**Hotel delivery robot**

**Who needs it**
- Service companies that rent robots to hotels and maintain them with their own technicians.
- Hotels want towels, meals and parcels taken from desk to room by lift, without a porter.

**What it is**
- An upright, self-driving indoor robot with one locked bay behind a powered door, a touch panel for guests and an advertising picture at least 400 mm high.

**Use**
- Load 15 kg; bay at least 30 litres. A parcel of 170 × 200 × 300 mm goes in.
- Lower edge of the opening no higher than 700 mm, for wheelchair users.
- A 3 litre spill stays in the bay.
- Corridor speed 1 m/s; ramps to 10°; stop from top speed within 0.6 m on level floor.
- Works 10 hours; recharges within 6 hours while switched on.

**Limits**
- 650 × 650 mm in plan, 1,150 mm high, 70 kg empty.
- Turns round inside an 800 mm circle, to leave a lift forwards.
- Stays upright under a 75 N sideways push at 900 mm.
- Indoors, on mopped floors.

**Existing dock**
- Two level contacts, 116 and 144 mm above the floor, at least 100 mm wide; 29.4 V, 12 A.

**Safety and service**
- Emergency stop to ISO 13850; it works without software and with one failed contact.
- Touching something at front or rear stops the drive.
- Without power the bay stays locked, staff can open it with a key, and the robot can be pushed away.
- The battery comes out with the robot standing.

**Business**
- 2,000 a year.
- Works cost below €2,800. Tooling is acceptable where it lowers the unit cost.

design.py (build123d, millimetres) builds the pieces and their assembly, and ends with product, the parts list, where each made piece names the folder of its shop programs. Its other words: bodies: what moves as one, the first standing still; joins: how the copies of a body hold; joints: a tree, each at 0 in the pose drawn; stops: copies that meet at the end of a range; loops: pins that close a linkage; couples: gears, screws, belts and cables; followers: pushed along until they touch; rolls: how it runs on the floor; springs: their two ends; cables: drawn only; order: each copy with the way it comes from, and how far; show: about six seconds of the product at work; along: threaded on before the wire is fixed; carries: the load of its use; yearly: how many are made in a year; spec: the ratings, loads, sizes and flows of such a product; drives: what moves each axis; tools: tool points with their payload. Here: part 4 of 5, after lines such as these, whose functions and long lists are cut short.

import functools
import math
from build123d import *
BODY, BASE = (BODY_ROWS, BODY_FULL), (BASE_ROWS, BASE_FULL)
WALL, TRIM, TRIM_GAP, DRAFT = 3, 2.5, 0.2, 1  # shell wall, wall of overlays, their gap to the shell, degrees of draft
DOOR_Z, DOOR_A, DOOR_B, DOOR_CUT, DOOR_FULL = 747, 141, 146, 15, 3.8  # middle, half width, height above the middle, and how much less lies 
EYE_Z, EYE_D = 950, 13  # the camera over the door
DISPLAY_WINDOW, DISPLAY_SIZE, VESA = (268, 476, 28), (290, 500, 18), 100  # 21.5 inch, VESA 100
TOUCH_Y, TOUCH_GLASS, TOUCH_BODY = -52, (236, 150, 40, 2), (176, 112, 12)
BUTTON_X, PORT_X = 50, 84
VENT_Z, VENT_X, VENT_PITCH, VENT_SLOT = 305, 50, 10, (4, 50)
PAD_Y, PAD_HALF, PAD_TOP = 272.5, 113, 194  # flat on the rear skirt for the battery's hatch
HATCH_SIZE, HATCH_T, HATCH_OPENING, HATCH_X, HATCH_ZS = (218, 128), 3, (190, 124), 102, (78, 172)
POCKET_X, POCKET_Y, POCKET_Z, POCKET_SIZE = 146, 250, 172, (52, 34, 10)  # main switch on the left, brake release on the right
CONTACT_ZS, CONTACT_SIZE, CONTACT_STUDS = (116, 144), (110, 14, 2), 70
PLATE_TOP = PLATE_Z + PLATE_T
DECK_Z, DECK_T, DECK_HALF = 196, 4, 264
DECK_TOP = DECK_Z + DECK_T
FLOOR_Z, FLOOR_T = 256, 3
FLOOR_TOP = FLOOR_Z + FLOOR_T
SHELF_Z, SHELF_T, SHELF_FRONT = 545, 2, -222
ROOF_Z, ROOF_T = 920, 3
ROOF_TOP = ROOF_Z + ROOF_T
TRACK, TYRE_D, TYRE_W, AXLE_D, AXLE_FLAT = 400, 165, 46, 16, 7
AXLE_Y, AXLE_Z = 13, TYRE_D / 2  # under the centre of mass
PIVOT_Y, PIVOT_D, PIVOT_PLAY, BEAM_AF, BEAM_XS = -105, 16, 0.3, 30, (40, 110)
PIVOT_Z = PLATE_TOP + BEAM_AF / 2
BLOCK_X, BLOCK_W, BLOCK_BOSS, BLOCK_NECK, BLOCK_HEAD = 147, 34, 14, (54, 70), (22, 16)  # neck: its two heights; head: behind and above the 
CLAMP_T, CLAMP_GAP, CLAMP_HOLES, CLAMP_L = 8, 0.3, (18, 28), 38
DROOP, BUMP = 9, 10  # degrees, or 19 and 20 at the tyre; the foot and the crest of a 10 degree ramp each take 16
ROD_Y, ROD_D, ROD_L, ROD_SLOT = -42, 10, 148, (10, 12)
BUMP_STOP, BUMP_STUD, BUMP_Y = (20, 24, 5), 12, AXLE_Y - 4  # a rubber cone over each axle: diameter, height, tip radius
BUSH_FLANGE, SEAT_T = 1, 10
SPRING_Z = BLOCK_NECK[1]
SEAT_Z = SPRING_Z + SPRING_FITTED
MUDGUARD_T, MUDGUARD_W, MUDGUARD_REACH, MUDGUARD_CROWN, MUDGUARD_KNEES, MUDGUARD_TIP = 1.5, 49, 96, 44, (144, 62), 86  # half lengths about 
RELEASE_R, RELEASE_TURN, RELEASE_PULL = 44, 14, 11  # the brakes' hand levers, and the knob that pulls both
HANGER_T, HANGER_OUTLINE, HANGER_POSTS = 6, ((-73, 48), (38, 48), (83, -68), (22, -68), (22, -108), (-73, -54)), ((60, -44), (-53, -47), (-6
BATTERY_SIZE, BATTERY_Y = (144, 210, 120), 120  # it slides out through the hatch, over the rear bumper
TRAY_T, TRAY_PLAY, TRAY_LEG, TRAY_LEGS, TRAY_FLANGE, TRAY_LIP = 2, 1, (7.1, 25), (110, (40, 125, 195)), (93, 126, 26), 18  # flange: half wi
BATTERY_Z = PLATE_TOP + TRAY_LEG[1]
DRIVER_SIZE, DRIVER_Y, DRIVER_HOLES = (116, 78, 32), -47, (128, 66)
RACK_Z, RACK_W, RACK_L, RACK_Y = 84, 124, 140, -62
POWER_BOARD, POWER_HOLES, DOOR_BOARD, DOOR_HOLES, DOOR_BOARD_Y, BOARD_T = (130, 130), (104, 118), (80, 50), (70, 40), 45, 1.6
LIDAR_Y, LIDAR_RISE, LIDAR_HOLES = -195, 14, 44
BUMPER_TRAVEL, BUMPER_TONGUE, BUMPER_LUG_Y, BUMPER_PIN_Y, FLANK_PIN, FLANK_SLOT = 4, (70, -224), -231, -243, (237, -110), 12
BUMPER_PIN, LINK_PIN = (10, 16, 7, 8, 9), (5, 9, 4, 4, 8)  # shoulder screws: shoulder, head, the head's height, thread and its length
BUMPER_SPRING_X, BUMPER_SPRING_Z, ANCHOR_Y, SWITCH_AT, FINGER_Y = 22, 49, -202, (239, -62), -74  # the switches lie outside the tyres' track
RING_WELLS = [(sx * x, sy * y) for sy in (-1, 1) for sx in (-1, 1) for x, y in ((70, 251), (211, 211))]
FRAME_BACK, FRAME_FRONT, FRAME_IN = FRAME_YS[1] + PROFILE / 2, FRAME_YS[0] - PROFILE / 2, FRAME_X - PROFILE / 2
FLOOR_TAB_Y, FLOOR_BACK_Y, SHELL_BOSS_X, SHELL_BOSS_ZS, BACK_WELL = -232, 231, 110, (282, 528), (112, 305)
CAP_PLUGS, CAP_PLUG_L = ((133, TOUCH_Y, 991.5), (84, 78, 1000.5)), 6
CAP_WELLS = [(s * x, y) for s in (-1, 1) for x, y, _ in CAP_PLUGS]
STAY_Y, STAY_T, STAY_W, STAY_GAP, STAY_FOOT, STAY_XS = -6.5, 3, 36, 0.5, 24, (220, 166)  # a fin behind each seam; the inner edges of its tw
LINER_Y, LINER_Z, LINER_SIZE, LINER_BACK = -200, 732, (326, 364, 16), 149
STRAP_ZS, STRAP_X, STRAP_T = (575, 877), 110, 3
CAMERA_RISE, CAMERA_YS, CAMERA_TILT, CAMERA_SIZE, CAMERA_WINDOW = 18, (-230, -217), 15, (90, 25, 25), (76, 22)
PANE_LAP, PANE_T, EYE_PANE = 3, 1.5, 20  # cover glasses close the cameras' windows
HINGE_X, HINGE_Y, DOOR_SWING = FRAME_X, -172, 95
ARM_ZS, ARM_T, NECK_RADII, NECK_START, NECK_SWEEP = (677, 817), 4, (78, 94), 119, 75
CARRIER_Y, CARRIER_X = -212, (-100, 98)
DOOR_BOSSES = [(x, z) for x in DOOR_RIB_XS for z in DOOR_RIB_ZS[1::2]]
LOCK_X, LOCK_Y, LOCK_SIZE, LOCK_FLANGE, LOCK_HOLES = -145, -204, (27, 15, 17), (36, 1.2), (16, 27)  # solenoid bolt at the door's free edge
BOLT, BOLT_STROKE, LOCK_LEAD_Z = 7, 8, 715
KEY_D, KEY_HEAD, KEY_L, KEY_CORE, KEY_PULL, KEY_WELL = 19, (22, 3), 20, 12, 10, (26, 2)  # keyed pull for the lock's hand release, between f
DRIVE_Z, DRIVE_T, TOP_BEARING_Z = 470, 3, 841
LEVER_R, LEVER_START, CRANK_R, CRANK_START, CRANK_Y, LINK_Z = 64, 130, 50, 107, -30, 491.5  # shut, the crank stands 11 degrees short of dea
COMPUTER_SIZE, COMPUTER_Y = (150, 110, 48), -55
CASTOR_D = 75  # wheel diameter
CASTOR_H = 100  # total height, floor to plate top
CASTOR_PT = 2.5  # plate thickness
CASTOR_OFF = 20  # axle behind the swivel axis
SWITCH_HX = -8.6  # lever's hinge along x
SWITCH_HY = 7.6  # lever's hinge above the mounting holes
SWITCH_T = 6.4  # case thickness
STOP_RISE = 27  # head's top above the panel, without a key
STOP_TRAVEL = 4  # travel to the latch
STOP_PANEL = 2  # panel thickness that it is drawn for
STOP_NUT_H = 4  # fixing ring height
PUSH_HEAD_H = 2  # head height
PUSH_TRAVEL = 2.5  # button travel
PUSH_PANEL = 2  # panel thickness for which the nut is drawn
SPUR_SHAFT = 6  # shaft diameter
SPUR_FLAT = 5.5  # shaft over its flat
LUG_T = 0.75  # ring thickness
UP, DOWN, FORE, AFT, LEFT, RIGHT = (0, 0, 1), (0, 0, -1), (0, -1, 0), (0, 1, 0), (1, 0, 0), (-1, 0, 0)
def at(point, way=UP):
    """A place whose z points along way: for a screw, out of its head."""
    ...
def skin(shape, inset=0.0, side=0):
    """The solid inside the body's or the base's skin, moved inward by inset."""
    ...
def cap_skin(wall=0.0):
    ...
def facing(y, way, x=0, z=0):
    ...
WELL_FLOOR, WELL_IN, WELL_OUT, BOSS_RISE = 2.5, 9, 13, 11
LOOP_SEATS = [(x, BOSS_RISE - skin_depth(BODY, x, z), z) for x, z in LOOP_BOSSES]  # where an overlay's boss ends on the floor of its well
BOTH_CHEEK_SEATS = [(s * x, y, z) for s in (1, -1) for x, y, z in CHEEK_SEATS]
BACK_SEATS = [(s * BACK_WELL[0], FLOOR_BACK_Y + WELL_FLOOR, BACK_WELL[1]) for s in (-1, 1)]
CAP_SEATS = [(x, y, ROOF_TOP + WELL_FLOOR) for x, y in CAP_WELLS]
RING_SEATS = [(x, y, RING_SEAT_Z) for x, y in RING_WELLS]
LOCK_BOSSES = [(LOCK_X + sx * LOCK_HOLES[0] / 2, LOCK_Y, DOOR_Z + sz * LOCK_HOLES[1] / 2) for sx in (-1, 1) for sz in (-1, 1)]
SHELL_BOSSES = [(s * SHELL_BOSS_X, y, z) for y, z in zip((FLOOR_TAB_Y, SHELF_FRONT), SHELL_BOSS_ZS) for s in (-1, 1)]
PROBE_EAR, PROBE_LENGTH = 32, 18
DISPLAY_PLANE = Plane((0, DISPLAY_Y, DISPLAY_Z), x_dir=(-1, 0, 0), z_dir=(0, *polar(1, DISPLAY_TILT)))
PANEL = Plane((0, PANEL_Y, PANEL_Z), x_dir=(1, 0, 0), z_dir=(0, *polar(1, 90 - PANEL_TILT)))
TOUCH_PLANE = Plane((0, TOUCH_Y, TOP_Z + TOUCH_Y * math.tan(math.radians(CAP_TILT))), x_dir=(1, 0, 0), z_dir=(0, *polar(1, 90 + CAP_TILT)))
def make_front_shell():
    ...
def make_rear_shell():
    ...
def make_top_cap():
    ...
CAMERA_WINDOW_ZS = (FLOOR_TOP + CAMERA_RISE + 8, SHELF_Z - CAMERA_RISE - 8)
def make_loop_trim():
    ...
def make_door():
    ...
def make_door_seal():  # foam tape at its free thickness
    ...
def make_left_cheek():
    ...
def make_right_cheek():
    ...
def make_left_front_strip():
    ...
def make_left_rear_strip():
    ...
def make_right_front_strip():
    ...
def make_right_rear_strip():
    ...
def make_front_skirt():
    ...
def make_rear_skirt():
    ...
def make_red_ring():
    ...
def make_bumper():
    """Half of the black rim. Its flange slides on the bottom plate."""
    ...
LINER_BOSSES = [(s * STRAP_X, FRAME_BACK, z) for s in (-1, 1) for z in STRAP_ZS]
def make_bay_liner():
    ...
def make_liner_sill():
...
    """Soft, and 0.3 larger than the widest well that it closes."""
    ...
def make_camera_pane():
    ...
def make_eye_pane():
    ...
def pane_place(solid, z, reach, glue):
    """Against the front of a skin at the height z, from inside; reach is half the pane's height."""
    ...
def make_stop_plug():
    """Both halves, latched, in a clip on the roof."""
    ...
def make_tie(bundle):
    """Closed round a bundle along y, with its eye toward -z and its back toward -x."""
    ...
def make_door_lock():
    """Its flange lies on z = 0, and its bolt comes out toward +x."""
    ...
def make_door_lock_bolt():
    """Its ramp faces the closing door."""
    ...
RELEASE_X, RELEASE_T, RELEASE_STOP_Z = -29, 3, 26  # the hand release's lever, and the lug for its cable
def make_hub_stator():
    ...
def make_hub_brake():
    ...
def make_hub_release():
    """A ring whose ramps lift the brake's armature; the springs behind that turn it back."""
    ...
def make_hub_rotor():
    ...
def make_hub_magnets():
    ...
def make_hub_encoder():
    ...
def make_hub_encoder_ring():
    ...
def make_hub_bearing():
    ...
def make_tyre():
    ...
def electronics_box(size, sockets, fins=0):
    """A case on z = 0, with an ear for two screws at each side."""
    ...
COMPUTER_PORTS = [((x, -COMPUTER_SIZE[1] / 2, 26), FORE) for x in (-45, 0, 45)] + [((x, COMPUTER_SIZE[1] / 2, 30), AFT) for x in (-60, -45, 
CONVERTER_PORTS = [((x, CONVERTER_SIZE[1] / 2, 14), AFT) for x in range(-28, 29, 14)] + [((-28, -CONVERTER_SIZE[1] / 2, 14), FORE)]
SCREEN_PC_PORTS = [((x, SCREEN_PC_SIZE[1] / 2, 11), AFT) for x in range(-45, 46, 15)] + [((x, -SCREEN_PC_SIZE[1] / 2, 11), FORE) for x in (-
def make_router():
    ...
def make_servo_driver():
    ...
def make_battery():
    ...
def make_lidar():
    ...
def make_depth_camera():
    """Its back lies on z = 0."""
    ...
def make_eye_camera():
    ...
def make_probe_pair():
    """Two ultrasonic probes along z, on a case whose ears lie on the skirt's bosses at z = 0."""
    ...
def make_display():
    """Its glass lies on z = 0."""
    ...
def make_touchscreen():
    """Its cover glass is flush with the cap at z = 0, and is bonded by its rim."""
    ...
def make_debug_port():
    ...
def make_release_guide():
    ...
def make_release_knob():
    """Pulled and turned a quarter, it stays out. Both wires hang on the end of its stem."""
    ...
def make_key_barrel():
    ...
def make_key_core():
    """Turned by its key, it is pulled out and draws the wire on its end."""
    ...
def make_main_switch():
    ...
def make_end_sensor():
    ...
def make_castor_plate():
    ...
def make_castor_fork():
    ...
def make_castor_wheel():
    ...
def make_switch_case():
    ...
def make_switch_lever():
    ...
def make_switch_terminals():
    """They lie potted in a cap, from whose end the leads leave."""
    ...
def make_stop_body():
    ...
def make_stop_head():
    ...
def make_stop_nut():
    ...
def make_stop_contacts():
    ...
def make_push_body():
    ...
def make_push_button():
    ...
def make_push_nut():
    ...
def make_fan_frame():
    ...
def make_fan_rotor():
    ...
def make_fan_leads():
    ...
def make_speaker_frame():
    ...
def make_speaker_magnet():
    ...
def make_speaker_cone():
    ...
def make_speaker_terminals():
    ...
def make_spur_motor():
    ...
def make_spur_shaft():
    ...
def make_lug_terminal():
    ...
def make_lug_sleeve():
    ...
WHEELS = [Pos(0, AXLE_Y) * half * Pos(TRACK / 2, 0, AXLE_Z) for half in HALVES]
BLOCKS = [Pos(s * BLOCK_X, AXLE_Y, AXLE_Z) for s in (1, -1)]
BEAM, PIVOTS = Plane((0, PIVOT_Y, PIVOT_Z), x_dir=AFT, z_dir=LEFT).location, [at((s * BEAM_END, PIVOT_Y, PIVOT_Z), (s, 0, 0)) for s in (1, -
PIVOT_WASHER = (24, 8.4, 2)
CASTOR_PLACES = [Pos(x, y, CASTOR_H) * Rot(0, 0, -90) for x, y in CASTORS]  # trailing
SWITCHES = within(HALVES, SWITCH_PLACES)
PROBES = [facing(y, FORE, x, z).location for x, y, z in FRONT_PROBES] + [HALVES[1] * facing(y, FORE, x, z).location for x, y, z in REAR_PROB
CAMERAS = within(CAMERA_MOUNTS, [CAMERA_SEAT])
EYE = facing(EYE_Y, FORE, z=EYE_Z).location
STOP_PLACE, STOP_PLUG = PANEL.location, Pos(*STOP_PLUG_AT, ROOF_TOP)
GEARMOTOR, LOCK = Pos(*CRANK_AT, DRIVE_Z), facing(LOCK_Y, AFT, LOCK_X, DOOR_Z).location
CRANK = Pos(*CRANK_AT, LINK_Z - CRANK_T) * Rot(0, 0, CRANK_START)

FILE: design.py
LINK = Pos((LEVER_PIN[0] + CRANK_PIN[0]) / 2, (LEVER_PIN[1] + CRANK_PIN[1]) / 2, LINK_Z + BUSH_FLANGE) * Rot(0, 0, math.degrees(math.atan2(CRANK_PIN[1] - LEVER_PIN[1], CRANK_PIN[0] - LEVER_PIN[0])))
DRIVER, BATTERY = Pos(0, DRIVER_Y, PLATE_TOP), Pos(0, BATTERY_Y, BATTERY_Z)
COMPUTER, CONVERTER, SCREEN_PC = Pos(0, COMPUTER_Y, FLOOR_TOP), Pos(*CONVERTER_AT, FLOOR_TOP), Pos(0, TOUCH_Y, ROOF_TOP)
LIDAR, DEBUG_PORT = Pos(0, LIDAR_Y, DECK_TOP + LIDAR_RISE), PANEL.location * Pos(PORT_X, 0)
MAIN_SWITCH, RELEASE = (facing(POCKET_Y, AFT, s * POCKET_X, POCKET_Z).location for s in (1, -1))
FAN = facing(FLOOR_BACK_Y - FLOOR_T, FORE, VENT_X, VENT_Z).location * Rot(0, 0, 180)  # leads upward
SPEAKER = facing(FLOOR_BACK_Y, AFT, -VENT_X, VENT_Z).location * Rot(0, 0, -90)  # tags outward
KEY_PLACE = facing(FLOOR_BACK_Y, AFT, z=VENT_Z).location
BUTTONS = [PANEL.location * Pos(s * BUTTON_X, 0) for s in (1, -1)]
POWER_Z, DOOR_BOARD_Z = RACK_Z + STANDOFF_L, FLOOR_Z + STANDOFF_L
LUG_Y = PAD_Y - NUTS["ISO4032 M4"][2]  # each ring terminal lies between two nuts
LUGS = [Plane((x, LUG_Y, z), x_dir=RIGHT, z_dir=FORE).location for x, z in STUDS[1::2]]
BEHIND_PANEL = Pos(0, 0, -WALL) * Rot(180, 0, 0)  # the nut of a part in a shell's wall
LINER_FLOOR = LINER_Z - LINER_SIZE[1] / 2

FEET = {"Low foot": (10, 3, (-STRAP_X, STRAP_X)), "Middle foot": (16, 6, (0,)), "High foot": (20, 8, (-STRAP_X, STRAP_X))}  # diameter, height, x: they level the drafted liner


def behind(screws, gap, turn=0):
    """The places of the nuts for these screws, facing the other way."""
    return [screw * Pos(0, 0, -gap) * Rot(180, 0, turn) for screw in screws]


def in_groove(screws, t):
    return [Plane(screw.position - way_of(screw) * (t + GROOVE_LIP), x_dir=way_of(screw).cross(Vector(UP)), z_dir=way_of(screw)).location for screw in screws]


def way_of(place):
    return Plane(place).z_dir


# Machine screws without a locknut go in with medium threadlocker; at the ABS mouldings, with a nylon patch instead
SCREWS = {  # name: (standard part, places)
    "Plate screw": ("ISO7380 M6x16", PLATE_SCREWS),
    "Pivot screw": ("ISO7380 M8x16", within(PIVOTS, [Pos(0, 0, PIVOT_WASHER[2])])),
    "Clamp screw": ("ISO4762 M5x16", within(BLOCKS, upright(grid(*CLAMP_HOLES), -AXLE_FLAT - CLAMP_T, DOWN))),
    "Anchor screw": ("ISO7380 M4x8", ANCHOR_SCREWS),
    "Switch screw": ("ISO7045 M2x10", SWITCH_SCREWS),
    "Driver screw": ("ISO7380 M4x8", DRIVER_SCREWS),
    "Rack screw": ("ISO7380 M4x8", RACK_SCREWS),
    "Tray screw": ("ISO7380 M4x14", TRAY_SCREWS),
    "Guard screw": ("ISO7380 M4x8", GUARD_SCREWS),
    "Hatch screw": ("ISO7380 M4x8", HATCH_SCREWS),
    "Router screw": ("ISO7380 M3x6", ROUTER_SCREWS),
    "Power board screw": ("ISO7380 M3x6", upright(POWER_POSTS, POWER_Z + BOARD_T)),
    "Castor bolt": ("ISO7380 M8x20", upright(CASTOR_BOLTS, HANGER_TOP)),
    "Hanger screw": ("ISO4762 M6x75", HANGER_SCREWS),
    "Deck post screw": ("ISO7380 M6x16", upright(SIDE_POSTS + END_POSTS, CASTOR_H, DOWN)),
    "Deck screw": ("ISO7380 M6x16", upright(END_POSTS + BUMP_POSTS, DECK_TOP)),
    "Mudguard screw": ("ISO7380 M4x8", MUDGUARD_SCREWS),
    "Lidar screw": ("ISO7380 M3x6", LIDAR_SCREWS),
    "Lidar bracket screw": ("ISO7380 M4x8", LIDAR_FEET),
    "Cheek screw": ("TAPPING 3.5x9.5", [at((x, y + WELL_FLOOR, z), AFT) for x, y, z in BOTH_CHEEK_SEATS]),
    "Probe screw": ("TAPPING 3.5x9.5", within(PROBES, [at((s * PROBE_EAR, 0, -EAR_T), DOWN) for s in (-1, 1)])),
    "Ring screw": ("ISO7380 M4x25", [at(p) for p in RING_SEATS]),
    "Body bolt": ("ISO4762 M6x75", upright(SIDE_POSTS, FLOOR_TOP)),
    "Post screw": ("ISO7380 M5x16", upright(FRAME_POSTS, FLOOR_Z, DOWN) + upright(FRAME_POSTS, ROOF_TOP)),
    "Fan screw": ("TAPPING 5.5x13", FAN_SCREWS),
    "Loudspeaker screw": ("ISO7380 M3x6", SPEAKER_SCREWS),
    "Computer screw": ("ISO7380 M3x6", COMPUTER_SCREWS + CONVERTER_SCREWS),
    "Door board screw": ("ISO7380 M3x6", upright(DOOR_POSTS, DOOR_BOARD_Z + BOARD_T)),
    "Camera screw": ("ISO7380 M3x6", within(CAMERA_MOUNTS, CAMERA_HOLES)),
    "Low bracket screw": ("ISO7380 M4x8", CAMERA_FEET[:2]),
    "High bracket screw": ("ISO7380 M4x6", CAMERA_FEET[2:]),
    "Tie screw": ("ISO7380 M4x6", TIE_SCREWS),
    "Gearmotor screw": ("ISO7380 M3x6", upright(GEARMOTOR_FIXINGS, DRIVE_Z + DRIVE_T + WASHER_T)),  # the gearbox takes 3 mm at most
    "Hinge screw": ("ISO7380 M4x12", DRIVE_SCREWS + BEARING_SCREWS),
    "Shelf screw": ("ISO7380 M4x12", SHELF_SCREWS),
    "Stay foot screw": ("ISO7380 M4x6", STAY_FOOT_SCREWS),
    "Stay head screw": ("ISO7380 M4x10", STAY_HEAD_SCREWS),
    "Screen computer screw": ("ISO7380 M3x8", SCREEN_PC_SCREWS),
    "Eye camera screw": ("ISO7380 M3x8", EYE_SCREWS),
    "Loop screw": ("TAPPING 3.5x9.5", [at((x, y + WELL_FLOOR, z), AFT) for x, y, z in LOOP_SEATS]),
    "Front shell screw": ("TAPPING 3.5x13", [at((x, y + t, z), AFT) for (x, y, z), t in zip(SHELL_BOSSES, (FLOOR_T, FLOOR_T, SHELF_T, SHELF_T))]),
    "Ledge screw": ("ISO7380 M4x8", upright(LEDGES, ROOF_TOP + WALL)),
    "Door screw": ("TAPPING 3.5x13", [at((x, CARRIER_Y + ARM_T, z), AFT) for x, z in DOOR_BOSSES]),
    "Keeper screw": ("TAPPING 3.5x13", KEEPER_SCREWS),
    "Lock screw": ("TAPPING 3.5x9.5", [at((x, y + LOCK_FLANGE[1], z), AFT) for x, y, z in LOCK_BOSSES]),
    "Liner screw": ("TAPPING 3.5x13", [at((x, y + STRAP_T, z), AFT) for x, y, z in LINER_BOSSES]),
    "Strap screw": ("ISO7380 M4x12", STRAP_SCREWS),
    "Display screw": ("ISO7380 M4x10", VESA_SCREWS),
    "Carrier screw": ("ISO7380 M4x12", CARRIER_SCREWS),
    "Rear shell screw": ("ISO7380 M4x8", [at(p, AFT) for p in BACK_SEATS]),
    "Cap screw": ("ISO7380 M4x8", [at(p) for p in CAP_SEATS]),
}
PLACES = {name: places for name, (_, places) in SCREWS.items()} | {
    "Bumper": HALVES, "Buffer": HALVES, "Spring anchor": HALVES, "Bumper pin": BUMPER_PINS,
    "Spring stud": within(HALVES, [at((s * BUMPER_SPRING_X, ANCHOR_Y + 2, BUMPER_SPRING_Z), FORE) for s in (-1, 1)]),
    "Bumper spring": within(HALVES, [at((s * BUMPER_SPRING_X, ANCHOR_Y, BUMPER_SPRING_Z), FORE) for s in (-1, 1)]),
    "Bumper switch": SWITCHES, "Bumper switch lever": SWITCHES, "Bumper switch terminals": SWITCHES,
    "Deck post": upright(SIDE_POSTS + END_POSTS, HANGER_TOP), "Castor post": upright(CASTOR_POSTS, PLATE_TOP), "Guide rod": upright(RODS, PLATE_TOP), "Stop ring": upright(RODS, PLATE_TOP),
    "Wheel spring": upright(RODS, SPRING_Z), "Spring seat": upright(RODS, SEAT_Z), "Seat locknut": upright(RODS, SEAT_Z + SEAT_T),
    "Bump post": upright(BUMP_POSTS, BUMP_POST_Z), "Bump stop": upright(BUMP_POSTS, BUMP_POST_Z), "Mudguard": MUDGUARDS, "Mudguard nut": behind(MUDGUARD_SCREWS, DECK_T + MUDGUARD_T),
    "Wheel block": BLOCKS, "Axle clamp": within(BLOCKS, [Pos(0, 0, -AXLE_FLAT - CLAMP_T)]), "Pivot washer": PIVOTS,
    "Guide bush": within(BLOCKS, [at((s * BLOCK_W / 2, *BLOCK_PIVOT), (s, 0, 0)) for s in (-1, 1)]),
    "Hub motor stator": WHEELS, "Hub motor brake": WHEELS, "Hub motor release": WHEELS, "Hub motor rotor": WHEELS, "Hub motor magnets": WHEELS, "Tyre": WHEELS,
    "Hub motor encoder": WHEELS, "Hub motor encoder ring": WHEELS, "Hub motor bearing": within(WHEELS, [Pos(-16, 0, 0), Pos(14, 0, 0)]),
    "Castor hanger": [Plane((x, y, CASTOR_H + HANGER_T / 2), x_dir=(x, 0, 0), z_dir=(0, 0, x * y)).location for x, y in CASTORS],
    "Castor plate": CASTOR_PLACES, "Castor fork": CASTOR_PLACES, "Castor wheel": CASTOR_PLACES,
    "Castor nut": upright(CASTOR_BOLTS, CASTOR_H - CASTOR_PT, DOWN),
    "Deck nut": upright(RING_WELLS, DECK_Z, DOWN) + behind(LIDAR_FEET, LIDAR_T + DECK_T),
    "Tray leg": upright(TRAY_FEET, BATTERY_Z, DOWN), "Guard nut": behind(GUARD_SCREWS, GUARD_T + TRAY_T), "Hatch insert": within(HATCH_SCREWS, [Pos(0, 0, -HATCH_T)]),
    "Battery pad": [at((x, GUARD_Y, z), AFT) for x, z in grid(2 * GUARD_X, 36, (0, TRAY_FLANGE[1] + 14))],
    "Seam stay": STAYS, "Stay nut": behind(STAY_HEAD_SCREWS, ROOF_T + STAY_T),
    "Camera pane": [pane_place(skin(BODY, -TRIM_GAP), z, CAMERA_WINDOW[1] / 2 + PANE_LAP, 0.1) for z in CAMERA_WINDOW_ZS],
    "Shelf nut": behind(CAMERA_FEET[2:], 2 + SHELF_T) + behind(TIE_SCREWS, TIE_EYE_T + SHELF_T),
    "Floor nut": behind(CAMERA_FEET[:2], 2 + FLOOR_T) + behind(SCREWS["Rear shell screw"][1], WELL_FLOOR + FLOOR_T),
    "Roof nut": upright(LEDGES + CAP_WELLS, ROOF_Z, DOWN), "Small roof nut": behind(SCREEN_PC_SCREWS, EAR_T + ROOF_T),
    "Standoff": upright(POWER_POSTS, RACK_Z) + upright(DOOR_POSTS, FLOOR_Z),
    "Probe pair": PROBES, "Charging strip": [facing(PAD_Y + HATCH_T, AFT, z=z).location for z in CONTACT_ZS],
    "Strip stud": [at((x, PAD_Y + HATCH_T + CONTACT_SIZE[2], z), FORE) for x, z in STUDS], "Strip nut": [at((x, PAD_Y, z), FORE) for x, z in STUDS],
    "Ring terminal": LUGS, "Ring terminal sleeve": LUGS, "Terminal nut": [lug * Pos(0, 0, LUG_T) * Rot(0, 0, 30) for lug in LUGS],
    "Cap plug": [at((s * x, y, z)) for s in (-1, 1) for x, y, z in CAP_PLUGS], "Gearmotor washer": upright(GEARMOTOR_FIXINGS, DRIVE_Z + DRIVE_T),
    "Slot spacer": upright(SIDE_POSTS, DECK_TOP), "Cable sleeve": upright(SLEEVES, DECK_TOP), "Frame post": upright(FRAME_POSTS, FLOOR_TOP),
    "Slot nut": in_groove(DRIVE_SCREWS + BEARING_SCREWS, DRIVE_T) + in_groove(SHELF_SCREWS, SHELF_T) + in_groove(STRAP_SCREWS, STRAP_T) + in_groove(CARRIER_SCREWS, 2),
    "Grommet": [Pos(*LIDAR_HOLE, FLOOR_TOP)] + upright(ROOF_HOLES, ROOF_TOP),
    "Camera bracket": CAMERA_MOUNTS, "Depth camera": CAMERAS,
    "Hinge bush": [at((HINGE_X, HINGE_Y, DRIVE_Z + DRIVE_T)), at((HINGE_X, HINGE_Y, TOP_BEARING_Z), DOWN)],
    "Link bush": upright([LEVER_PIN, CRANK_PIN], LINK_Z + BUSH_FLANGE, DOWN), "Link pin": upright([LEVER_PIN, CRANK_PIN], LINK_Z),
    "End sensor": upright(END_SENSORS, LINK_Z - CRANK_T - 1), "End sensor nut": upright(END_SENSORS, DRIVE_Z, DOWN),
    "Liner strap": [facing(FRAME_BACK, AFT, z=z).location for z in STRAP_ZS],
    "Push button": BUTTONS, "Push button cap": BUTTONS, "Push button nut": within(BUTTONS, [Pos(0, 0, PUSH_PANEL - WALL)]),
} | {name: [Pos(x, LINER_Y + (SHELF_Z + SHELF_T + high - LINER_FLOOR) / math.tan(math.radians(DRAFT)) + d / 2, SHELF_Z + SHELF_T + high) for x in xs] for name, (d, high, xs) in FEET.items()}


def copies(name, piece=None):
    piece = piece or make_screw(SCREWS[name][0])
    return [place * piece for place in PLACES[name]]


if __name__ == "__main__":
    assembly = Compound(children=[
        Location() * make_bottom_plate(),  # Bottom plate-1
        *copies("Deck post", make_deck_post()),  # Deck post
        *copies("Castor post", make_castor_post()),  # Castor post
        BEAM * make_pivot_beam(),  # Pivot beam-1
        *copies("Pivot washer", tube(*PIVOT_WASHER)),  # Pivot washer
        *copies("Guide rod", make_guide_rod()),  # Guide rod
        *copies("Stop ring", make_stop_ring()),  # Stop ring
        *copies("Wheel block", make_wheel_block()),  # Wheel block
        *copies("Guide bush", make_bush(PIVOT_D, BUSH_SEAT, 12, 24)),  # Guide bush
        *copies("Axle clamp", make_axle_clamp()),  # Axle clamp
        *copies("Hub motor stator", make_hub_stator()),  # Hub motor stator
        *copies("Hub motor brake", make_hub_brake()),  # Hub motor brake
        *copies("Hub motor release", make_hub_release()),  # Hub motor release
        *copies("Hub motor rotor", make_hub_rotor()),  # Hub motor rotor
        *copies("Hub motor magnets", make_hub_magnets()),  # Hub motor magnets
        *copies("Hub motor encoder", make_hub_encoder()),  # Hub motor encoder
        *copies("Hub motor encoder ring", make_hub_encoder_ring()),  # Hub motor encoder ring
        *copies("Hub motor bearing", make_hub_bearing()),  # Hub motor bearing
        *copies("Tyre", make_tyre()),  # Tyre
        *copies("Wheel spring", make_wheel_spring()),  # Wheel spring
        *copies("Spring seat", make_spring_seat()),  # Spring seat
        *copies("Seat locknut", make_nut("ISO4035 M10")),  # Seat locknut
        *copies("Bumper", make_bumper()),  # Bumper
        *copies("Buffer", make_buffer()),  # Buffer
        *copies("Bumper pin", make_shoulder_screw(*BUMPER_PIN)),  # Bumper pin
        *copies("Spring anchor", make_spring_anchor()),  # Spring anchor
        *copies("Spring stud", make_stud(20)),  # Spring stud
        *copies("Bumper spring", make_bumper_spring()),  # Bumper spring
        *copies("Bumper switch", make_switch_case()),  # Bumper switch
        *copies("Bumper switch lever", make_switch_lever()),  # Bumper switch lever
        *copies("Bumper switch terminals", make_switch_terminals()),  # Bumper switch terminals
        DRIVER * make_servo_driver(),  # Servo driver-1
        Location() * make_board_rack(),  # Board rack-1
        *copies("Standoff", tube(CLINCH_HOLE[3], 3, STANDOFF_L)),  # Standoff
        Pos(0, RACK_Y, POWER_Z) * make_power_board(),  # Power board-1
        Location() * make_battery_tray(),  # Battery tray-1
        *copies("Tray leg", tube(TRAY_LEG[0], 4, TRAY_LEG[1])),  # Tray leg
        BATTERY * make_battery(),  # Battery-1
        Location() * make_battery_guard(),  # Battery guard-1
        *copies("Guard nut", make_clinch_nut(4)),  # Guard nut
        *copies("Battery pad", make_foot(*BATTERY_PAD)),  # Battery pad
        ROUTER * make_router(),  # Router-1
        Location() * make_deck(),  # Deck-1
        *copies("Deck nut", make_clinch_nut(4)),  # Deck nut
        *copies("Bump post", make_bump_post()),  # Bump post
        *copies("Bump stop", make_bump_stop()),  # Bump stop
        *copies("Mudguard", make_mudguard()),  # Mudguard
        *copies("Mudguard nut", make_clinch_nut(4)),  # Mudguard nut
        *copies("Castor hanger", make_castor_hanger()),  # Castor hanger
        *copies("Castor plate", make_castor_plate()),  # Castor plate
        *copies("Castor fork", make_castor_fork()),  # Castor fork
        *copies("Castor wheel", make_castor_wheel()),  # Castor wheel
        *copies("Castor nut", make_nut("ISO10511 M8")),  # Castor nut
        Location() * make_lidar_bracket(),  # Lidar bracket-1
        LIDAR * make_lidar(),  # Lidar-1
        Location() * make_front_skirt(),  # Front skirt-1
        Location() * make_left_cheek(),  # Left cheek-1
        Location() * make_right_cheek(),  # Right cheek-1
        HALVES[1] * make_rear_skirt(),  # Rear skirt-1
        *copies("Probe pair", make_probe_pair()),  # Probe pair
        *copies("Hatch insert", make_insert()),  # Hatch insert
        Location() * make_battery_hatch(),  # Battery hatch-1
        *copies("Charging strip", make_charging_strip()),  # Charging strip
        *copies("Strip stud", make_stud(15)),  # Strip stud
        *copies("Strip nut", make_nut("ISO4032 M4")),  # Strip nut
        *copies("Ring terminal", make_lug_terminal()),  # Ring terminal
        *copies("Ring terminal sleeve", make_lug_sleeve()),  # Ring terminal sleeve
        *copies("Terminal nut", make_nut("ISO10511 M4")),  # Terminal nut
        MAIN_SWITCH * make_main_switch(),  # Main switch-1
        MAIN_SWITCH * BEHIND_PANEL * make_nut("M20"),  # Main switch nut-1
        RELEASE * make_release_guide(),  # Release guide-1
        RELEASE * make_release_knob(),  # Release knob-1
        RELEASE * BEHIND_PANEL * make_nut("M12"),  # Release nut-1
        Location() * make_red_ring(),  # Red ring-1
        *copies("Slot spacer", make_slot_spacer()),  # Slot spacer
        *copies("Cable sleeve", make_cable_sleeve()),  # Cable sleeve
        Location() * make_floor_plate(),  # Floor plate-1
        *copies("Floor nut", make_clinch_nut(4)),  # Floor nut
        *copies("Frame post", make_frame_post()),  # Frame post
        *copies("Slot nut", make_slot_nut()),  # Slot nut
        *copies("Seam stay", make_seam_stay()),  # Seam stay
        *copies("Stay nut", make_clinch_nut(4)),  # Stay nut
        *copies("Grommet", make_grommet()),  # Grommet
        FAN * make_fan_frame(),  # Fan-1
        FAN * make_fan_rotor(),  # Fan rotor-1
        FAN * make_fan_leads(),  # Fan leads-1
        SPEAKER * make_speaker_frame(),  # Loudspeaker-1
        SPEAKER * make_speaker_magnet(),  # Loudspeaker magnet-1
        SPEAKER * make_speaker_cone(),  # Loudspeaker cone-1
        SPEAKER * make_speaker_terminals(),  # Loudspeaker terminals-1
        COMPUTER * electronics_box(COMPUTER_SIZE, COMPUTER_PORTS, 15),  # Navigation computer-1
        CONVERTER * electronics_box(CONVERTER_SIZE, CONVERTER_PORTS, 7),  # Converter-1
        Pos(0, DOOR_BOARD_Y, DOOR_BOARD_Z) * make_door_board(),  # Door board-1
        *copies("Camera bracket", make_camera_bracket()),  # Camera bracket
        *copies("Depth camera", make_depth_camera()),  # Depth camera
        Location() * make_drive_plate(),  # Drive plate-1
        Location() * make_hinge_bracket(),  # Hinge bracket-1
        *copies("Hinge bush", make_bush(10, 12, 7, 18)),  # Hinge bush
        GEARMOTOR * make_spur_motor(),  # Gearmotor-1
        GEARMOTOR * Rot(0, 0, CRANK_START + 90) * make_spur_shaft(),  # Gearmotor shaft-1
        *copies("Gearmotor washer", tube(7, 3.2, WASHER_T)),  # Gearmotor washer
        *copies("End sensor", make_end_sensor()),  # End sensor
        *copies("End sensor nut", make_nut("ISO4035 M8x1")),  # End sensor nut
        CRANK * make_door_crank(),  # Door crank-1
        CRANK * at((SPUR_SHAFT / 2 - SPUR_FLAT - 6, 0, CRANK_T / 2), RIGHT) * make_set_screw(),  # Crank set screw-1
        LINK * make_door_link(),  # Door link-1
        *copies("Link bush", make_bush(5, 7, 5, 11)),  # Link bush
        *copies("Link pin", make_shoulder_screw(*LINK_PIN)),  # Link pin
        Pos(HINGE_X, HINGE_Y, SHAFT_ZS[0]) * make_door_shaft(),  # Door shaft-1
        Pos(HINGE_X, HINGE_Y, LINK_Z - LEVER_T) * Rot(0, 0, LEVER_START) * make_door_lever(),  # Door lever-1
        Location() * make_door_carrier(),  # Door carrier-1
        Location() * make_door(),  # Door-1
        Location() * make_door_keeper(),  # Door keeper-1
        LOCK * make_door_lock(),  # Door lock-1
        LOCK * make_door_lock_bolt(),  # Door lock bolt-1
        KEY_PLACE * make_key_barrel(),  # Key barrel-1
        KEY_PLACE * make_key_core(),  # Key core-1
        KEY_PLACE * BEHIND_PANEL * make_nut("M19"),  # Key nut-1
        Location() * make_bay_shelf(),  # Bay shelf-1
        TIES["Left tie"] * make_tie(TIE_BUNDLES["Left tie"][1]),  # Left tie-1
        TIES["Right tie"] * make_tie(TIE_BUNDLES["Right tie"][1]),  # Right tie-1
        *copies("Shelf nut", make_clinch_nut(4)),  # Shelf nut
        Location() * make_roof_plate(),  # Roof plate-1
        *copies("Roof nut", make_clinch_nut(4)),  # Roof nut
        *copies("Small roof nut", make_clinch_nut(3)),  # Small roof nut
        SCREEN_PC * electronics_box(SCREEN_PC_SIZE, SCREEN_PC_PORTS, 9),  # Screen computer-1
        EYE * make_eye_camera(),  # Eye camera-1
        STOP_PLUG * make_stop_plug(),  # Stop plug-1
        Location() * make_front_shell(),  # Front shell-1
        Location() * make_loop_trim(),  # Loop trim-1
        *copies("Camera pane", make_camera_pane()),  # Camera pane
        Location() * make_door_seal(),  # Door seal-1

        Location() * make_liner_seal(),  # Liner seal-1
        Location() * make_bay_liner(),  # Bay liner-1
        Location() * make_liner_sill(),  # Liner sill-1
        Location() * make_arm_guard(),  # Arm guard-1
        *copies("Low foot", make_foot(*FEET["Low foot"][:2])),  # Low foot
        *copies("Middle foot", make_foot(*FEET["Middle foot"][:2])),  # Middle foot
        *copies("High foot", make_foot(*FEET["High foot"][:2])),  # High foot
        *copies("Liner strap", make_liner_strap()),  # Liner strap
        Location() * make_display_carrier(),  # Display carrier-1
        DISPLAY_PLANE.location * make_display(),  # Display-1
        Location() * make_rear_shell(),  # Rear shell-1
        Location() * make_left_front_strip(),  # Left front strip-1
        Location() * make_left_rear_strip(),  # Left rear strip-1
        Location() * make_right_front_strip(),  # Right front strip-1
        Location() * make_right_rear_strip(),  # Right rear strip-1
        Location() * make_top_cap(),  # Top cap-1
        *copies("Cap plug", make_cap_plug()),  # Cap plug
        pane_place(cap_skin(WALL), EYE_Z, EYE_D / 2 + 1.5, 0.05) * make_eye_pane(),  # Eye pane-1
        TOUCH_PLANE.location * make_touchscreen(),  # Touchscreen-1
        STOP_PLACE * make_stop_body(),  # Stop button-1
        STOP_PLACE * make_stop_head(),  # Stop button head-1
        STOP_PLACE * Pos(0, 0, STOP_PANEL - WALL) * make_stop_nut(),  # Stop button nut-1
        STOP_PLACE * make_stop_contacts(),  # Stop button contacts-1
        *copies("Push button", make_push_body()),  # Push button
        *copies("Push button cap", make_push_button()),  # Push button cap
        *copies("Push button nut", make_push_nut()),  # Push button nut
        DEBUG_PORT * make_debug_port(),  # Debug port-1
        DEBUG_PORT * BEHIND_PANEL * make_nut("M12"),  # Debug port nut-1
        *copies("Plate screw"),  # Plate screw
        *copies("Pivot screw"),  # Pivot screw
        *copies("Clamp screw"),  # Clamp screw
        *copies("Anchor screw"),  # Anchor screw
        *copies("Switch screw"),  # Switch screw
        *copies("Driver screw"),  # Driver screw
        *copies("Rack screw"),  # Rack screw
        *copies("Tray screw"),  # Tray screw
        *copies("Guard screw"),  # Guard screw
        *copies("Hatch screw"),  # Hatch screw
        *copies("Router screw"),  # Router screw
        *copies("Power board screw"),  # Power board screw
        *copies("Castor bolt"),  # Castor bolt
        *copies("Hanger screw"),  # Hanger screw
        *copies("Deck post screw"),  # Deck post screw
        *copies("Deck screw"),  # Deck screw
        *copies("Mudguard screw"),  # Mudguard screw
        *copies("Lidar screw"),  # Lidar screw
        *copies("Lidar bracket screw"),  # Lidar bracket screw
        *copies("Cheek screw"),  # Cheek screw
        *copies("Probe screw"),  # Probe screw
        *copies("Ring screw"),  # Ring screw
        *copies("Body bolt"),  # Body bolt
        *copies("Post screw"),  # Post screw
        *copies("Fan screw"),  # Fan screw
        *copies("Loudspeaker screw"),  # Loudspeaker screw
        *copies("Computer screw"),  # Computer screw
        *copies("Door board screw"),  # Door board screw
        *copies("Camera screw"),  # Camera screw
        *copies("Low bracket screw"),  # Low bracket screw
        *copies("High bracket screw"),  # High bracket screw
        *copies("Tie screw"),  # Tie screw
        *copies("Gearmotor screw"),  # Gearmotor screw
        *copies("Hinge screw"),  # Hinge screw
        *copies("Shelf screw"),  # Shelf screw
        *copies("Stay foot screw"),  # Stay foot screw
        *copies("Stay head screw"),  # Stay head screw
        *copies("Screen computer screw"),  # Screen computer screw
        *copies("Eye camera screw"),  # Eye camera screw
        *copies("Loop screw"),  # Loop screw
        *copies("Front shell screw"),  # Front shell screw
        *copies("Ledge screw"),  # Ledge screw
        *copies("Door screw"),  # Door screw
        *copies("Keeper screw"),  # Keeper screw
        *copies("Lock screw"),  # Lock screw
        *copies("Liner screw"),  # Liner screw
        *copies("Strap screw"),  # Strap screw
        *copies("Display screw"),  # Display screw
        *copies("Carrier screw"),  # Carrier screw
        *copies("Rear shell screw"),  # Rear shell screw
        *copies("Cap screw"),  # Cap screw
    ])


# ---- The product
def every(name, *numbers):
    """The names of a piece's copies: all of them, or those with these numbers."""
    return [f"{name}-{k}" for k in numbers or range(1, len(PLACES.get(name, [0])) + 1)]


def made(material, finish, *names, **words):
    return {name: {"folder": name.lower().replace(" ", "_"), "material": material, "finish": finish, **words} for name in names}


def bought(name, material, finish, grams, **words):
    return {"bought": name, "material": material, "finish": finish, "grams": grams, **words}


def thread(d, pitch, z0, z1, male=False, points=((0, 0),)):
    return [{"male": male, "d": d, "pitch": pitch, "from": [x, y, z0], "to": [x, y, z1]} for x, y in points]


WHITE, BLACK, CHARCOAL, RED, PAINT = "#f1f1ee plastic", "#141414 plastic", "#343432 plastic", "#a81c16 plastic", "black paint"
HUB_MOTOR = "6.5 inch brushless hub servo motor 24 V 250 W, 7 N m, 4096-count encoder, 7.5 N m spring brake with hand release and monitor switch, IP67"
CASTOR = "swivel castor, top plate 77 x 67, 75 x 25 polyurethane, 20 trail, 75 kg"
MICROSWITCH = "sealed subminiature microswitch with lever, 20 x 10, 3 A, IP67, with potted leads"
GEARMOTOR_UNIT = "gear motor 37 mm, 24 V, 35 rpm, 0.7 N m"  # spur gears: a hand that pushes the open door turns it back, and breaks nothing
SOLENOID_LOCK = "solenoid bolt lock 24 V 0.3 A, 27 x 17 x 15, stroke 8, sprung shut, with a switch that reports the bolt and a hand release for a pull cable"
KEY_RELEASE = "keyed emergency release with a 3 mm pull cable, panel M19"
PULL_CABLE = "twin pull cable with a twist-lock T handle, panel M12"
RING_TERMINAL = "crimp ring terminal M4, red, 0.5-1.5 mm2"
STOP_BUTTON = "emergency stop button 16 mm, 30 mm head, twist release, 2 NC"
BUTTON_UNIT, ROCKER, USB_SOCKET = "panel push button 16 mm, momentary, flush, 3 A", "round rocker switch M20, on-off, 6 A", "USB-C panel socket M12 with sealing cap"
AXIAL_FAN, LOUDSPEAKER = "axial fan 60 x 60 x 25, 12 V, 38 m3/h", "full-range loudspeaker 52 x 52 x 32, 4 ohm, 5 W"
BUSH = "filled pa6 with solid lubricant"

pieces = {
    **made("ABS", WHITE, "Front shell", "Rear shell", "Top cap", "Door", "Left cheek", "Right cheek"),
    **made("ABS", BLACK, "Loop trim", "Left front strip", "Left rear strip", "Right front strip", "Right rear strip", "Bumper"),
    **made("ABS", CHARCOAL, "Front skirt", "Rear skirt", "Battery hatch"),
    **made("ABS", RED, "Red ring"),
    **made("ABS", "light grey plastic", "Bay liner", "Liner sill", "Arm guard"),
    **made("rubber NR", "black rubber", "Stop ring"),
    **made("mild steel S235", PAINT, "Bottom plate", "Floor plate", "Castor hanger", "Door carrier", "Door lever"),
    **made("mild steel S235", "zinc steel", "Axle clamp", "Hinge bracket", "Door crank", "Door link"),
    **made("mild steel S235", "zinc steel", "Drive plate", threads=thread(8, 1, DRIVE_Z, DRIVE_Z + DRIVE_T, points=END_SENSORS)),
    **made("steel DC01", "zinc steel", "Battery guard", "Board rack", "Spring anchor", "Liner strap", "Display carrier", "Battery tray", "Door keeper"),
    **made("steel DC01", PAINT, "Lidar bracket", "Camera bracket"),
    **made("aluminium 5052-H32", PAINT, "Deck"),
    **made("aluminium 5052-H32", "aluminium", "Bay shelf", "Roof plate", "Seam stay", "Mudguard"),
    **made("aluminium 6061-T6", "aluminium", "Deck post", "Castor post", "Bump post", "Wheel block"),
    **made("steel C45", "blackened steel", "Pivot beam"),
    **made("aluminium 6061-T6", "aluminium", "Spring seat", threads=thread(10, 1.5, SEAT_T, -3)),
    **made("aluminium 6061-T6", PAINT, "Slot spacer", "Cable sleeve"),
    **made("aluminium 6063-T6", "anodised aluminium", "Frame post"),
    **made("stainless steel 303", "stainless steel", "Guide rod", threads=thread(10, 1.5, ROD_L - ROD_THREAD, ROD_L, True) + thread(6, 1, 0, TAP_DEPTH)),
    **made("mild steel S235", PAINT, "Door shaft"),
    **made("spring steel", "zinc steel", "Wheel spring", "Bumper spring"),
    **made("brass C260", "nickel", "Charging strip"),
    **made("FR4", "green", "Power board", "Door board"),
    **{name: {"bought": part} for name, (part, _) in SCREWS.items()},
    **{name: {"bought": part} for name, part in {
        "Terminal nut": "ISO10511 M4", "Hatch insert": "INSERT M4x6", "Tray leg": "STANDOFF M4x25", "Stay nut": "CLINCH M4", "Gearmotor washer": "ISO7089 M3",
        "Seat locknut": "ISO4035 M10", "Castor nut": "ISO10511 M8", "Strip nut": "ISO4032 M4", "End sensor nut": "ISO4035 M8x1", "Crank set screw": "ISO4026 M4x6",
        "Deck nut": "CLINCH M4", "Floor nut": "CLINCH M4", "Shelf nut": "CLINCH M4", "Roof nut": "CLINCH M4", "Small roof nut": "CLINCH M3", "Guard nut": "CLINCH M4", "Mudguard nut": "CLINCH M4",
        "Battery pad": "FOOT 10x3", "Standoff": "STANDOFF M3x10",
        "Spring stud": "STUD M4x20", "Strip stud": "STUD M4x15"}.items()},
    **{name: {"bought": f"FOOT {d}x{high}"} for name, (d, high, _) in FEET.items()},
    "Hub motor stator": bought(HUB_MOTOR, "steel", "steel", 1500),
    "Hub motor brake": bought(HUB_MOTOR, "steel", PAINT, 245),
    "Hub motor release": bought(HUB_MOTOR, "steel", "zinc steel", 35),
    "Hub motor rotor": bought(HUB_MOTOR, "aluminium", PAINT, 850),
    "Hub motor magnets": bought(HUB_MOTOR, "neodymium", "nickel", 240),
    "Hub motor encoder": bought(HUB_MOTOR, "FR4", "green plastic", 14),
    "Hub motor encoder ring": bought(HUB_MOTOR, "hard ferrite", "black ferrite", 4),
    "Hub motor bearing": bought(HUB_MOTOR, "steel", "steel", 30),
    "Tyre": bought(HUB_MOTOR, "rubber", "black rubber", 360),
    "Castor plate": bought(CASTOR, "zinc steel", "zinc steel", 153),
    "Castor fork": bought(CASTOR, "zinc steel", "zinc steel", 194),
    "Castor wheel": bought(CASTOR, "rubber", "dark grey", 87),
    "Guide bush": bought("flanged plain bush 16 x 18 x 12, flange 24, plastic", BUSH, "dark grey plastic", 1.25),
    "Bump stop": bought("conical rubber bump stop 20 x 24, stud M6 x 12", "rubber", "black rubber", 11, threads=thread(6, 1, 0, BUMP_STUD, True)),
    "Pivot washer": bought("large washer M8, 8.4 x 24 x 2", "mild steel", "zinc steel", 6.2),
    "Hinge bush": bought("flanged plain bush 10 x 12 x 7, flange 18, plastic", BUSH, "dark grey plastic", 0.55),
    "Link bush": bought("flanged plain bush 5 x 7 x 5, flange 11, plastic", BUSH, "dark grey plastic", 0.2),
    "Bumper pin": bought("shoulder screw 10 x 6, M8, 12.9", "alloy steel 12.9", "blackened steel", 17, threads=thread(8, 1.25, -2, -BUMPER_PIN[4], True)),
    "Link pin": bought("shoulder screw 5 x 6, M4, 12.9", "alloy steel 12.9", "blackened steel", 3.4, threads=thread(4, 0.7, -2, -LINK_PIN[4], True)),
    "Slot nut": bought("sliding nut M4 with sprung ball, for 20 x 20 profile, groove 6", "mild steel", "zinc steel", 3.4, threads=thread(4, 0.7, 1.2, -3.1)),
    "Grommet": bought("rubber grommet for a 40 mm hole, bore 32, 3 mm panel", "rubber", "black rubber", 5),
    "Door seal": bought("self-adhesive soft polyurethane foam tape 3 x 3, 4 kPa when squeezed by a third", "foam", "black rubber", 0.3),
    "Liner seal": bought("self-adhesive closed-cell EPDM foam tape 8 x 6", "foam", "black rubber", 2),
    "Camera pane": bought("cover glass 82 x 28 x 1.5, anti-reflection coated", "glass", "clear", 8.4),
    "Eye pane": bought("cover glass 20 x 1", "glass", "clear", 0.8),
    "Stop plug": bought("latching wire-to-wire connector, 4 poles, 5 A, in a self-adhesive clip", "pa66", "black plastic", 4),
    "Release guide": bought(PULL_CABLE, "nickel brass", "nickel", 17, threads=thread(12, 1, 0, -14, True)),
    "Release knob": bought(PULL_CABLE, "pa6 on a steel stem", "red plastic", 14),
    "Release nut": bought(PULL_CABLE, "nickel brass", "nickel", 1.5, threads=thread(12, 1, 0, 3)),
    "Key barrel": bought(KEY_RELEASE, "zinc", "chrome", 27, threads=thread(19, 1, 0, -KEY_L, True)),
    "Key core": bought(KEY_RELEASE, "brass", "chrome", 30),
    "Key nut": bought(KEY_RELEASE, "zinc steel", "zinc steel", 4, threads=thread(19, 1, 0, 4)),
    "Buffer": bought("self-adhesive EPDM strip 10 x 12", "rubber", "black rubber", 80),
    "Cap plug": bought("tapered silicone plug 12 x 6", "silicone", WHITE, 0.7),
    "Left tie": bought("cable tie 3.6 x 100 with an M4 screw eye, nylon, closed on one lead", "pa66", "natural white nylon", 0.6),
    "Right tie": bought("cable tie 3.6 x 150, screw eye M4, nylon, 180 N", "pa66", "natural white nylon", 0.81),
    "Ring terminal": bought(RING_TERMINAL, "copper, tinned", "tin", 0.56),
    "Ring terminal sleeve": bought(RING_TERMINAL, "pvc", "red plastic", 0.08),
    "Door lock": bought(SOLENOID_LOCK, "zinc steel", "zinc steel", 30),
    "Door lock bolt": bought(SOLENOID_LOCK, "steel", "nickel", 5),
    "Bumper switch": bought(MICROSWITCH, "pbt", "black plastic", 1.3),
    "Bumper switch lever": bought(MICROSWITCH, "stainless steel 301", "stainless steel", 0.15),
    "Bumper switch terminals": bought(MICROSWITCH, "brass, potted in epoxy", "black plastic", 1.2),
    "Gearmotor": bought(GEARMOTOR_UNIT, "steel", "zinc steel", 163, threads=thread(3, 0.5, 0, -3, points=GEARMOTOR_HOLES)),
    "Gearmotor shaft": bought(GEARMOTOR_UNIT, "steel", "steel", 7),
    "End sensor": bought("inductive proximity sensor M8 x 1, 10 to 30 V, 2 mm", "nickel brass", "nickel", 12, threads=thread(8, 1, 0, -30, True)),
    "Battery": bought("lithium-ion battery pack 25.2 V 40 Ah, 7S8P of 21700 cells, with BMS protection, thermistor and RS485, 40 A out, 15 A in", "plastic", "#1f5fb0 plastic", 5400),
    "Servo driver": bought("dual hub servo driver 24 V, 2 x 15 A, 30 A peak, CAN, enable input that also feeds its two brake outputs, which hold at half voltage", "aluminium", PAINT, 430),
    "Router": bought("4G, Wi-Fi and lift radio router 12 V 4 W, with aerials", "steel", PAINT, 280),
    "Navigation computer": bought("fanless computer 12 V 25 W with inertial unit, CAN, RS485 and six analogue inputs", "aluminium", "anodised aluminium", 950),
    "Screen computer": bought("Android computer 12 V 8 W with audio amplifier", "aluminium", PAINT, 240),
    "Converter": bought("DC-DC converter 24 V to 12 V, 10 A", "aluminium", "aluminium", 280),
    "Lidar": bought("time-of-flight lidar 25 m, 5 V 2 W, USB", "plastic", BLACK, 170, threads=thread(3, 0.5, 0, 6, points=grid(LIDAR_HOLES, LIDAR_HOLES - 8))),
    "Depth camera": bought("stereo depth camera 90 x 25 x 25, USB 5 V 2 W", "aluminium", BLACK, 75, threads=thread(3, 0.5, 0, 5, points=((-22.5, 0), (22.5, 0)))),
    "Eye camera": bought("USB camera 5 V 1 W", "plastic", BLACK, 16, threads=thread(3, 0.5, 0, 6, points=((-9, 0), (9, 0)))),
    "Probe pair": bought("ultrasonic range sensor, two probes, 5 V, RS485", "plastic", "#4a4a48 plastic", 24),
    "Display": bought("21.5 inch open-frame LCD 1920 x 1080, 12 V 22 W, VESA 100", "glass", "#10151c plastic", 3100, threads=thread(4, 0.7, -DISPLAY_SIZE[2], 10 - DISPLAY_SIZE[2], points=grid(VESA, VESA))),
    "Touchscreen": bought("8 inch touchscreen LCD with cover glass, 5 V 3 W", "glass", "#0c0e12 plastic", 420),
    "Fan": bought(AXIAL_FAN, "pbt, glass-filled", "black plastic", 37.7),
    "Fan rotor": bought(AXIAL_FAN, "pbt, glass-filled, on a steel ring magnet", "dark grey plastic", 26),
    "Fan leads": bought(AXIAL_FAN, "copper wire in pvc", "red and black plastic", 0.17),
    "Loudspeaker": bought(LOUDSPEAKER, "zinc steel", "zinc steel", 67),
    "Loudspeaker magnet": bought(LOUDSPEAKER, "hard ferrite", "black ferrite", 37),
    "Loudspeaker cone": bought(LOUDSPEAKER, "paper", "black paper", 1.4, flexible=True),
    "Loudspeaker terminals": bought(LOUDSPEAKER, "tinned brass on fibre board", "tin", 0.4),
    "Stop button": bought(STOP_BUTTON, "pa6", "yellow plastic", 5, threads=thread(16, 1, -9.5, -0.5, True)),
    "Stop button head": bought(STOP_BUTTON, "pa6", "red plastic", 6),
    "Stop button nut": bought(STOP_BUTTON, "pa6", "grey plastic", 1.5, threads=thread(16, 1, -STOP_PANEL - STOP_NUT_H, -STOP_PANEL)),
    "Stop button contacts": bought(STOP_BUTTON, "pa6", "grey plastic", 5),
    "Push button": bought(BUTTON_UNIT, "stainless steel 304", "stainless steel", 13.7, threads=thread(16, 1, 0, -15, True)),
    "Push button cap": bought(BUTTON_UNIT, "stainless steel 304", "stainless steel", 2.3),
    "Push button nut": bought(BUTTON_UNIT, "nickel brass", "nickel", 2.4, threads=thread(16, 1, -2, -5)),
    "Debug port": bought(USB_SOCKET, "nickel brass", "nickel", 9, threads=thread(12, 1, 0, -12, True)),
    "Debug port nut": bought(USB_SOCKET, "nickel brass", "nickel", 1.5, threads=thread(12, 1, 0, 3)),
    "Main switch": bought(ROCKER, "pa6", "black plastic", 8, threads=thread(20, 1, 0, -12, True)),
    "Main switch nut": bought(ROCKER, "pa6", "black plastic", 1.2, threads=thread(20, 1, 0, 4)),
}

SIDES, ENDS, CORNERS = ("left", "right"), ("front", "rear"), ("right front", "right rear", "left front", "left rear")
bodies = {"frame": ["Bottom plate-1"], "door": ["Door-1", "Door carrier-1", "Door shaft-1", "Door lever-1", "Link pin-1", "Door keeper-1", *every("Door screw"), *every("Keeper screw")],
          "door bolt": ["Door lock bolt-1"],
          "door crank": ["Door crank-1", "Gearmotor shaft-1", "Crank set screw-1", "Link pin-2"], "door link": ["Door link-1", *every("Link bush")],
          "stop button": ["Stop button head-1"], "fan": ["Fan rotor-1"], "left button": ["Push button cap-1"], "right button": ["Push button cap-2"], "release knob": ["Release knob-1"], "key core": ["Key core-1"]}
joints = [
    {"name": "door crank", "type": "hinge", "on": "frame", "moves": "door crank", "at": [*CRANK_AT, LINK_Z], "axis": UP, "range": [0, CRANK_SWEEP], "after": {"door bolt": BOLT_STROKE}},
    {"name": "door link", "type": "hinge", "on": "door crank", "moves": "door link", "at": [*CRANK_PIN, LINK_Z + 3], "axis": UP},
    {"name": "door", "type": "hinge", "on": "frame", "moves": "door", "at": [HINGE_X, HINGE_Y, DOOR_Z], "axis": UP},  # the link swings it through DOOR_SWING
    {"name": "door bolt", "type": "slide", "on": "frame", "moves": "door bolt", "at": [LOCK_X + LOCK_SIZE[0] / 2, LOCK_Y + LOCK_SIZE[2] / 2, DOOR_Z], "axis": RIGHT, "range": [0, BOLT_STROKE]},
    {"name": "stop button", "type": "slide", "on": "frame", "moves": "stop button", "at": list(PANEL.offset(STOP_RISE).origin), "axis": list(-PANEL.z_dir), "range": [0, STOP_TRAVEL], "holds_by": ["Stop button head-1", "Stop button-1"]},
    {"name": "release knob", "type": "slide", "on": "frame", "moves": "release knob", "at": list(RELEASE.position), "axis": AFT, "range": [0, RELEASE_PULL], "holds_by": ["Release knob-1", "Release guide-1"]},
    # Its wire only pulls: it draws the door's bolt, and goes slack when the solenoid does so
    {"name": "key release", "type": "slide", "on": "frame", "moves": "key core", "at": list(KEY_PLACE.position), "axis": AFT, "range": [0, KEY_PULL], "holds_by": ["Key core-1", "Key barrel-1"]},
    {"name": "fan", "type": "hinge", "on": "frame", "moves": "fan", "at": list(FAN.position), "axis": FORE},
]
springs, stops, followers, couples = [], [], [], []
for k, (side, end, s) in enumerate(zip(SIDES, ENDS, (1, -1)), 1):
    pair, four = (2 * k - 1, 2 * k), range(4 * k - 3, 4 * k + 1)
    bodies[f"{side} suspension"] = [f"{name}-{k}" for name in ("Wheel block", "Axle clamp", "Hub motor stator", "Hub motor brake", "Hub motor encoder")] + every("Guide bush", *pair) + every("Clamp screw", *four)
    bodies[f"{side} wheel"] = [f"{name}-{k}" for name in ("Hub motor rotor", "Hub motor magnets", "Hub motor encoder ring", "Tyre")] + every("Hub motor bearing", *pair)
    bodies[f"{side} release"], bodies[f"{end} bumper"] = [f"Hub motor release-{k}"], [f"Bumper-{k}", f"Buffer-{k}"]
    joints += [
        {"name": f"{side} suspension", "type": "hinge", "on": "frame", "moves": f"{side} suspension", "at": [s * BLOCK_X, PIVOT_Y, PIVOT_Z], "axis": LEFT, "range": [-DROOP, BUMP]},  # it droops only where the floor falls away
        {"name": f"{side} wheel", "type": "hinge", "on": f"{side} suspension", "moves": f"{side} wheel", "at": [s * TRACK / 2, AXLE_Y, AXLE_Z], "axis": LEFT},
        {"name": f"{side} release", "type": "hinge", "on": f"{side} suspension", "moves": f"{side} release", "at": [s * (TRACK / 2 + RELEASE_X), AXLE_Y, AXLE_Z], "axis": [s, 0, 0], "range": [0, RELEASE_TURN]},
        {"name": f"{end} bumper", "type": "slide", "on": "frame", "moves": f"{end} bumper", "at": [0, s * BUMPER_PIN_Y, PLATE_TOP + 3], "axis": [0, s, 0], "range": [0, BUMPER_TRAVEL]},
        {"name": f"{side} button", "type": "slide", "on": "frame", "moves": f"{side} button", "at": list((BUTTONS[k - 1] * Pos(0, 0, PUSH_HEAD_H)).position), "axis": list(-PANEL.z_dir), "range": [0, PUSH_TRAVEL]},
    ]
    stops += [{"joint": f"{side} suspension", "at": turn, "between": [f"Wheel block-{k}", f"{name}-{k}"]} for turn, name in ((-DROOP, "Stop ring"), (BUMP, "Bump stop"))]
    stops += [{"joint": f"{end} bumper", "at": travel, "between": [f"Bumper-{k}", f"Bumper pin-{3 * k - 2}"]} for travel in (0, BUMPER_TRAVEL)]
    couples.append({"follows": f"{side} release", "drive": "release knob", "ratio": RELEASE_TURN / RELEASE_PULL, "cable": True})
    springs.append({"copy": f"Wheel spring-{k}", "from": [f"{side} suspension", [*RODS[k - 1], SPRING_Z]], "to": ["frame", [*RODS[k - 1], SEAT_Z]]})
    for n in pair:
        seat, switch = PLACES["Bumper spring"][n - 1], SWITCHES[n - 1]
        name = f"{SIDES[switch.position.X < 0]} {end} switch"
        bodies[name] = [f"Bumper switch lever-{n}"]
        joints.append({"name": name, "type": "hinge", "on": "frame", "moves": name, "at": list((switch * Pos(SWITCH_HX, SWITCH_HY, SWITCH_T / 2)).position), "axis": list(-way_of(switch)), "range": [0, 12]})
        followers.append({"joint": name, "between": [f"Bumper switch lever-{n}", f"Bumper-{k}"], "toward": -1})
        springs.append({"copy": f"Bumper spring-{n}", "from": ["frame", list(seat.position)], "to": [f"{end} bumper", list((seat * Pos(0, 0, BUMPER_SPRING[4])).position)]})
for k, (corner, (x, y)) in enumerate(zip(CORNERS, CASTORS), 1):
    bodies[f"{corner} fork"], bodies[f"{corner} castor"] = [f"Castor fork-{k}"], [f"Castor wheel-{k}"]
    joints += [{"name": f"{corner} swivel", "type": "hinge", "on": "frame", "moves": f"{corner} fork", "at": [x, y, CASTOR_H - 10], "axis": UP},
               {"name": f"{corner} castor", "type": "hinge", "on": f"{corner} fork", "moves": f"{corner} castor", "at": [x, y + CASTOR_OFF, CASTOR_D / 2], "axis": LEFT}]


def joined(names, host, how):
    """Each copy to its host; several hosts share the copies evenly."""
    hosts = every(host) if isinstance(host, str) else host
    return [[name, hosts[k * len(hosts) // len(names)], how] for k, name in enumerate(names)]
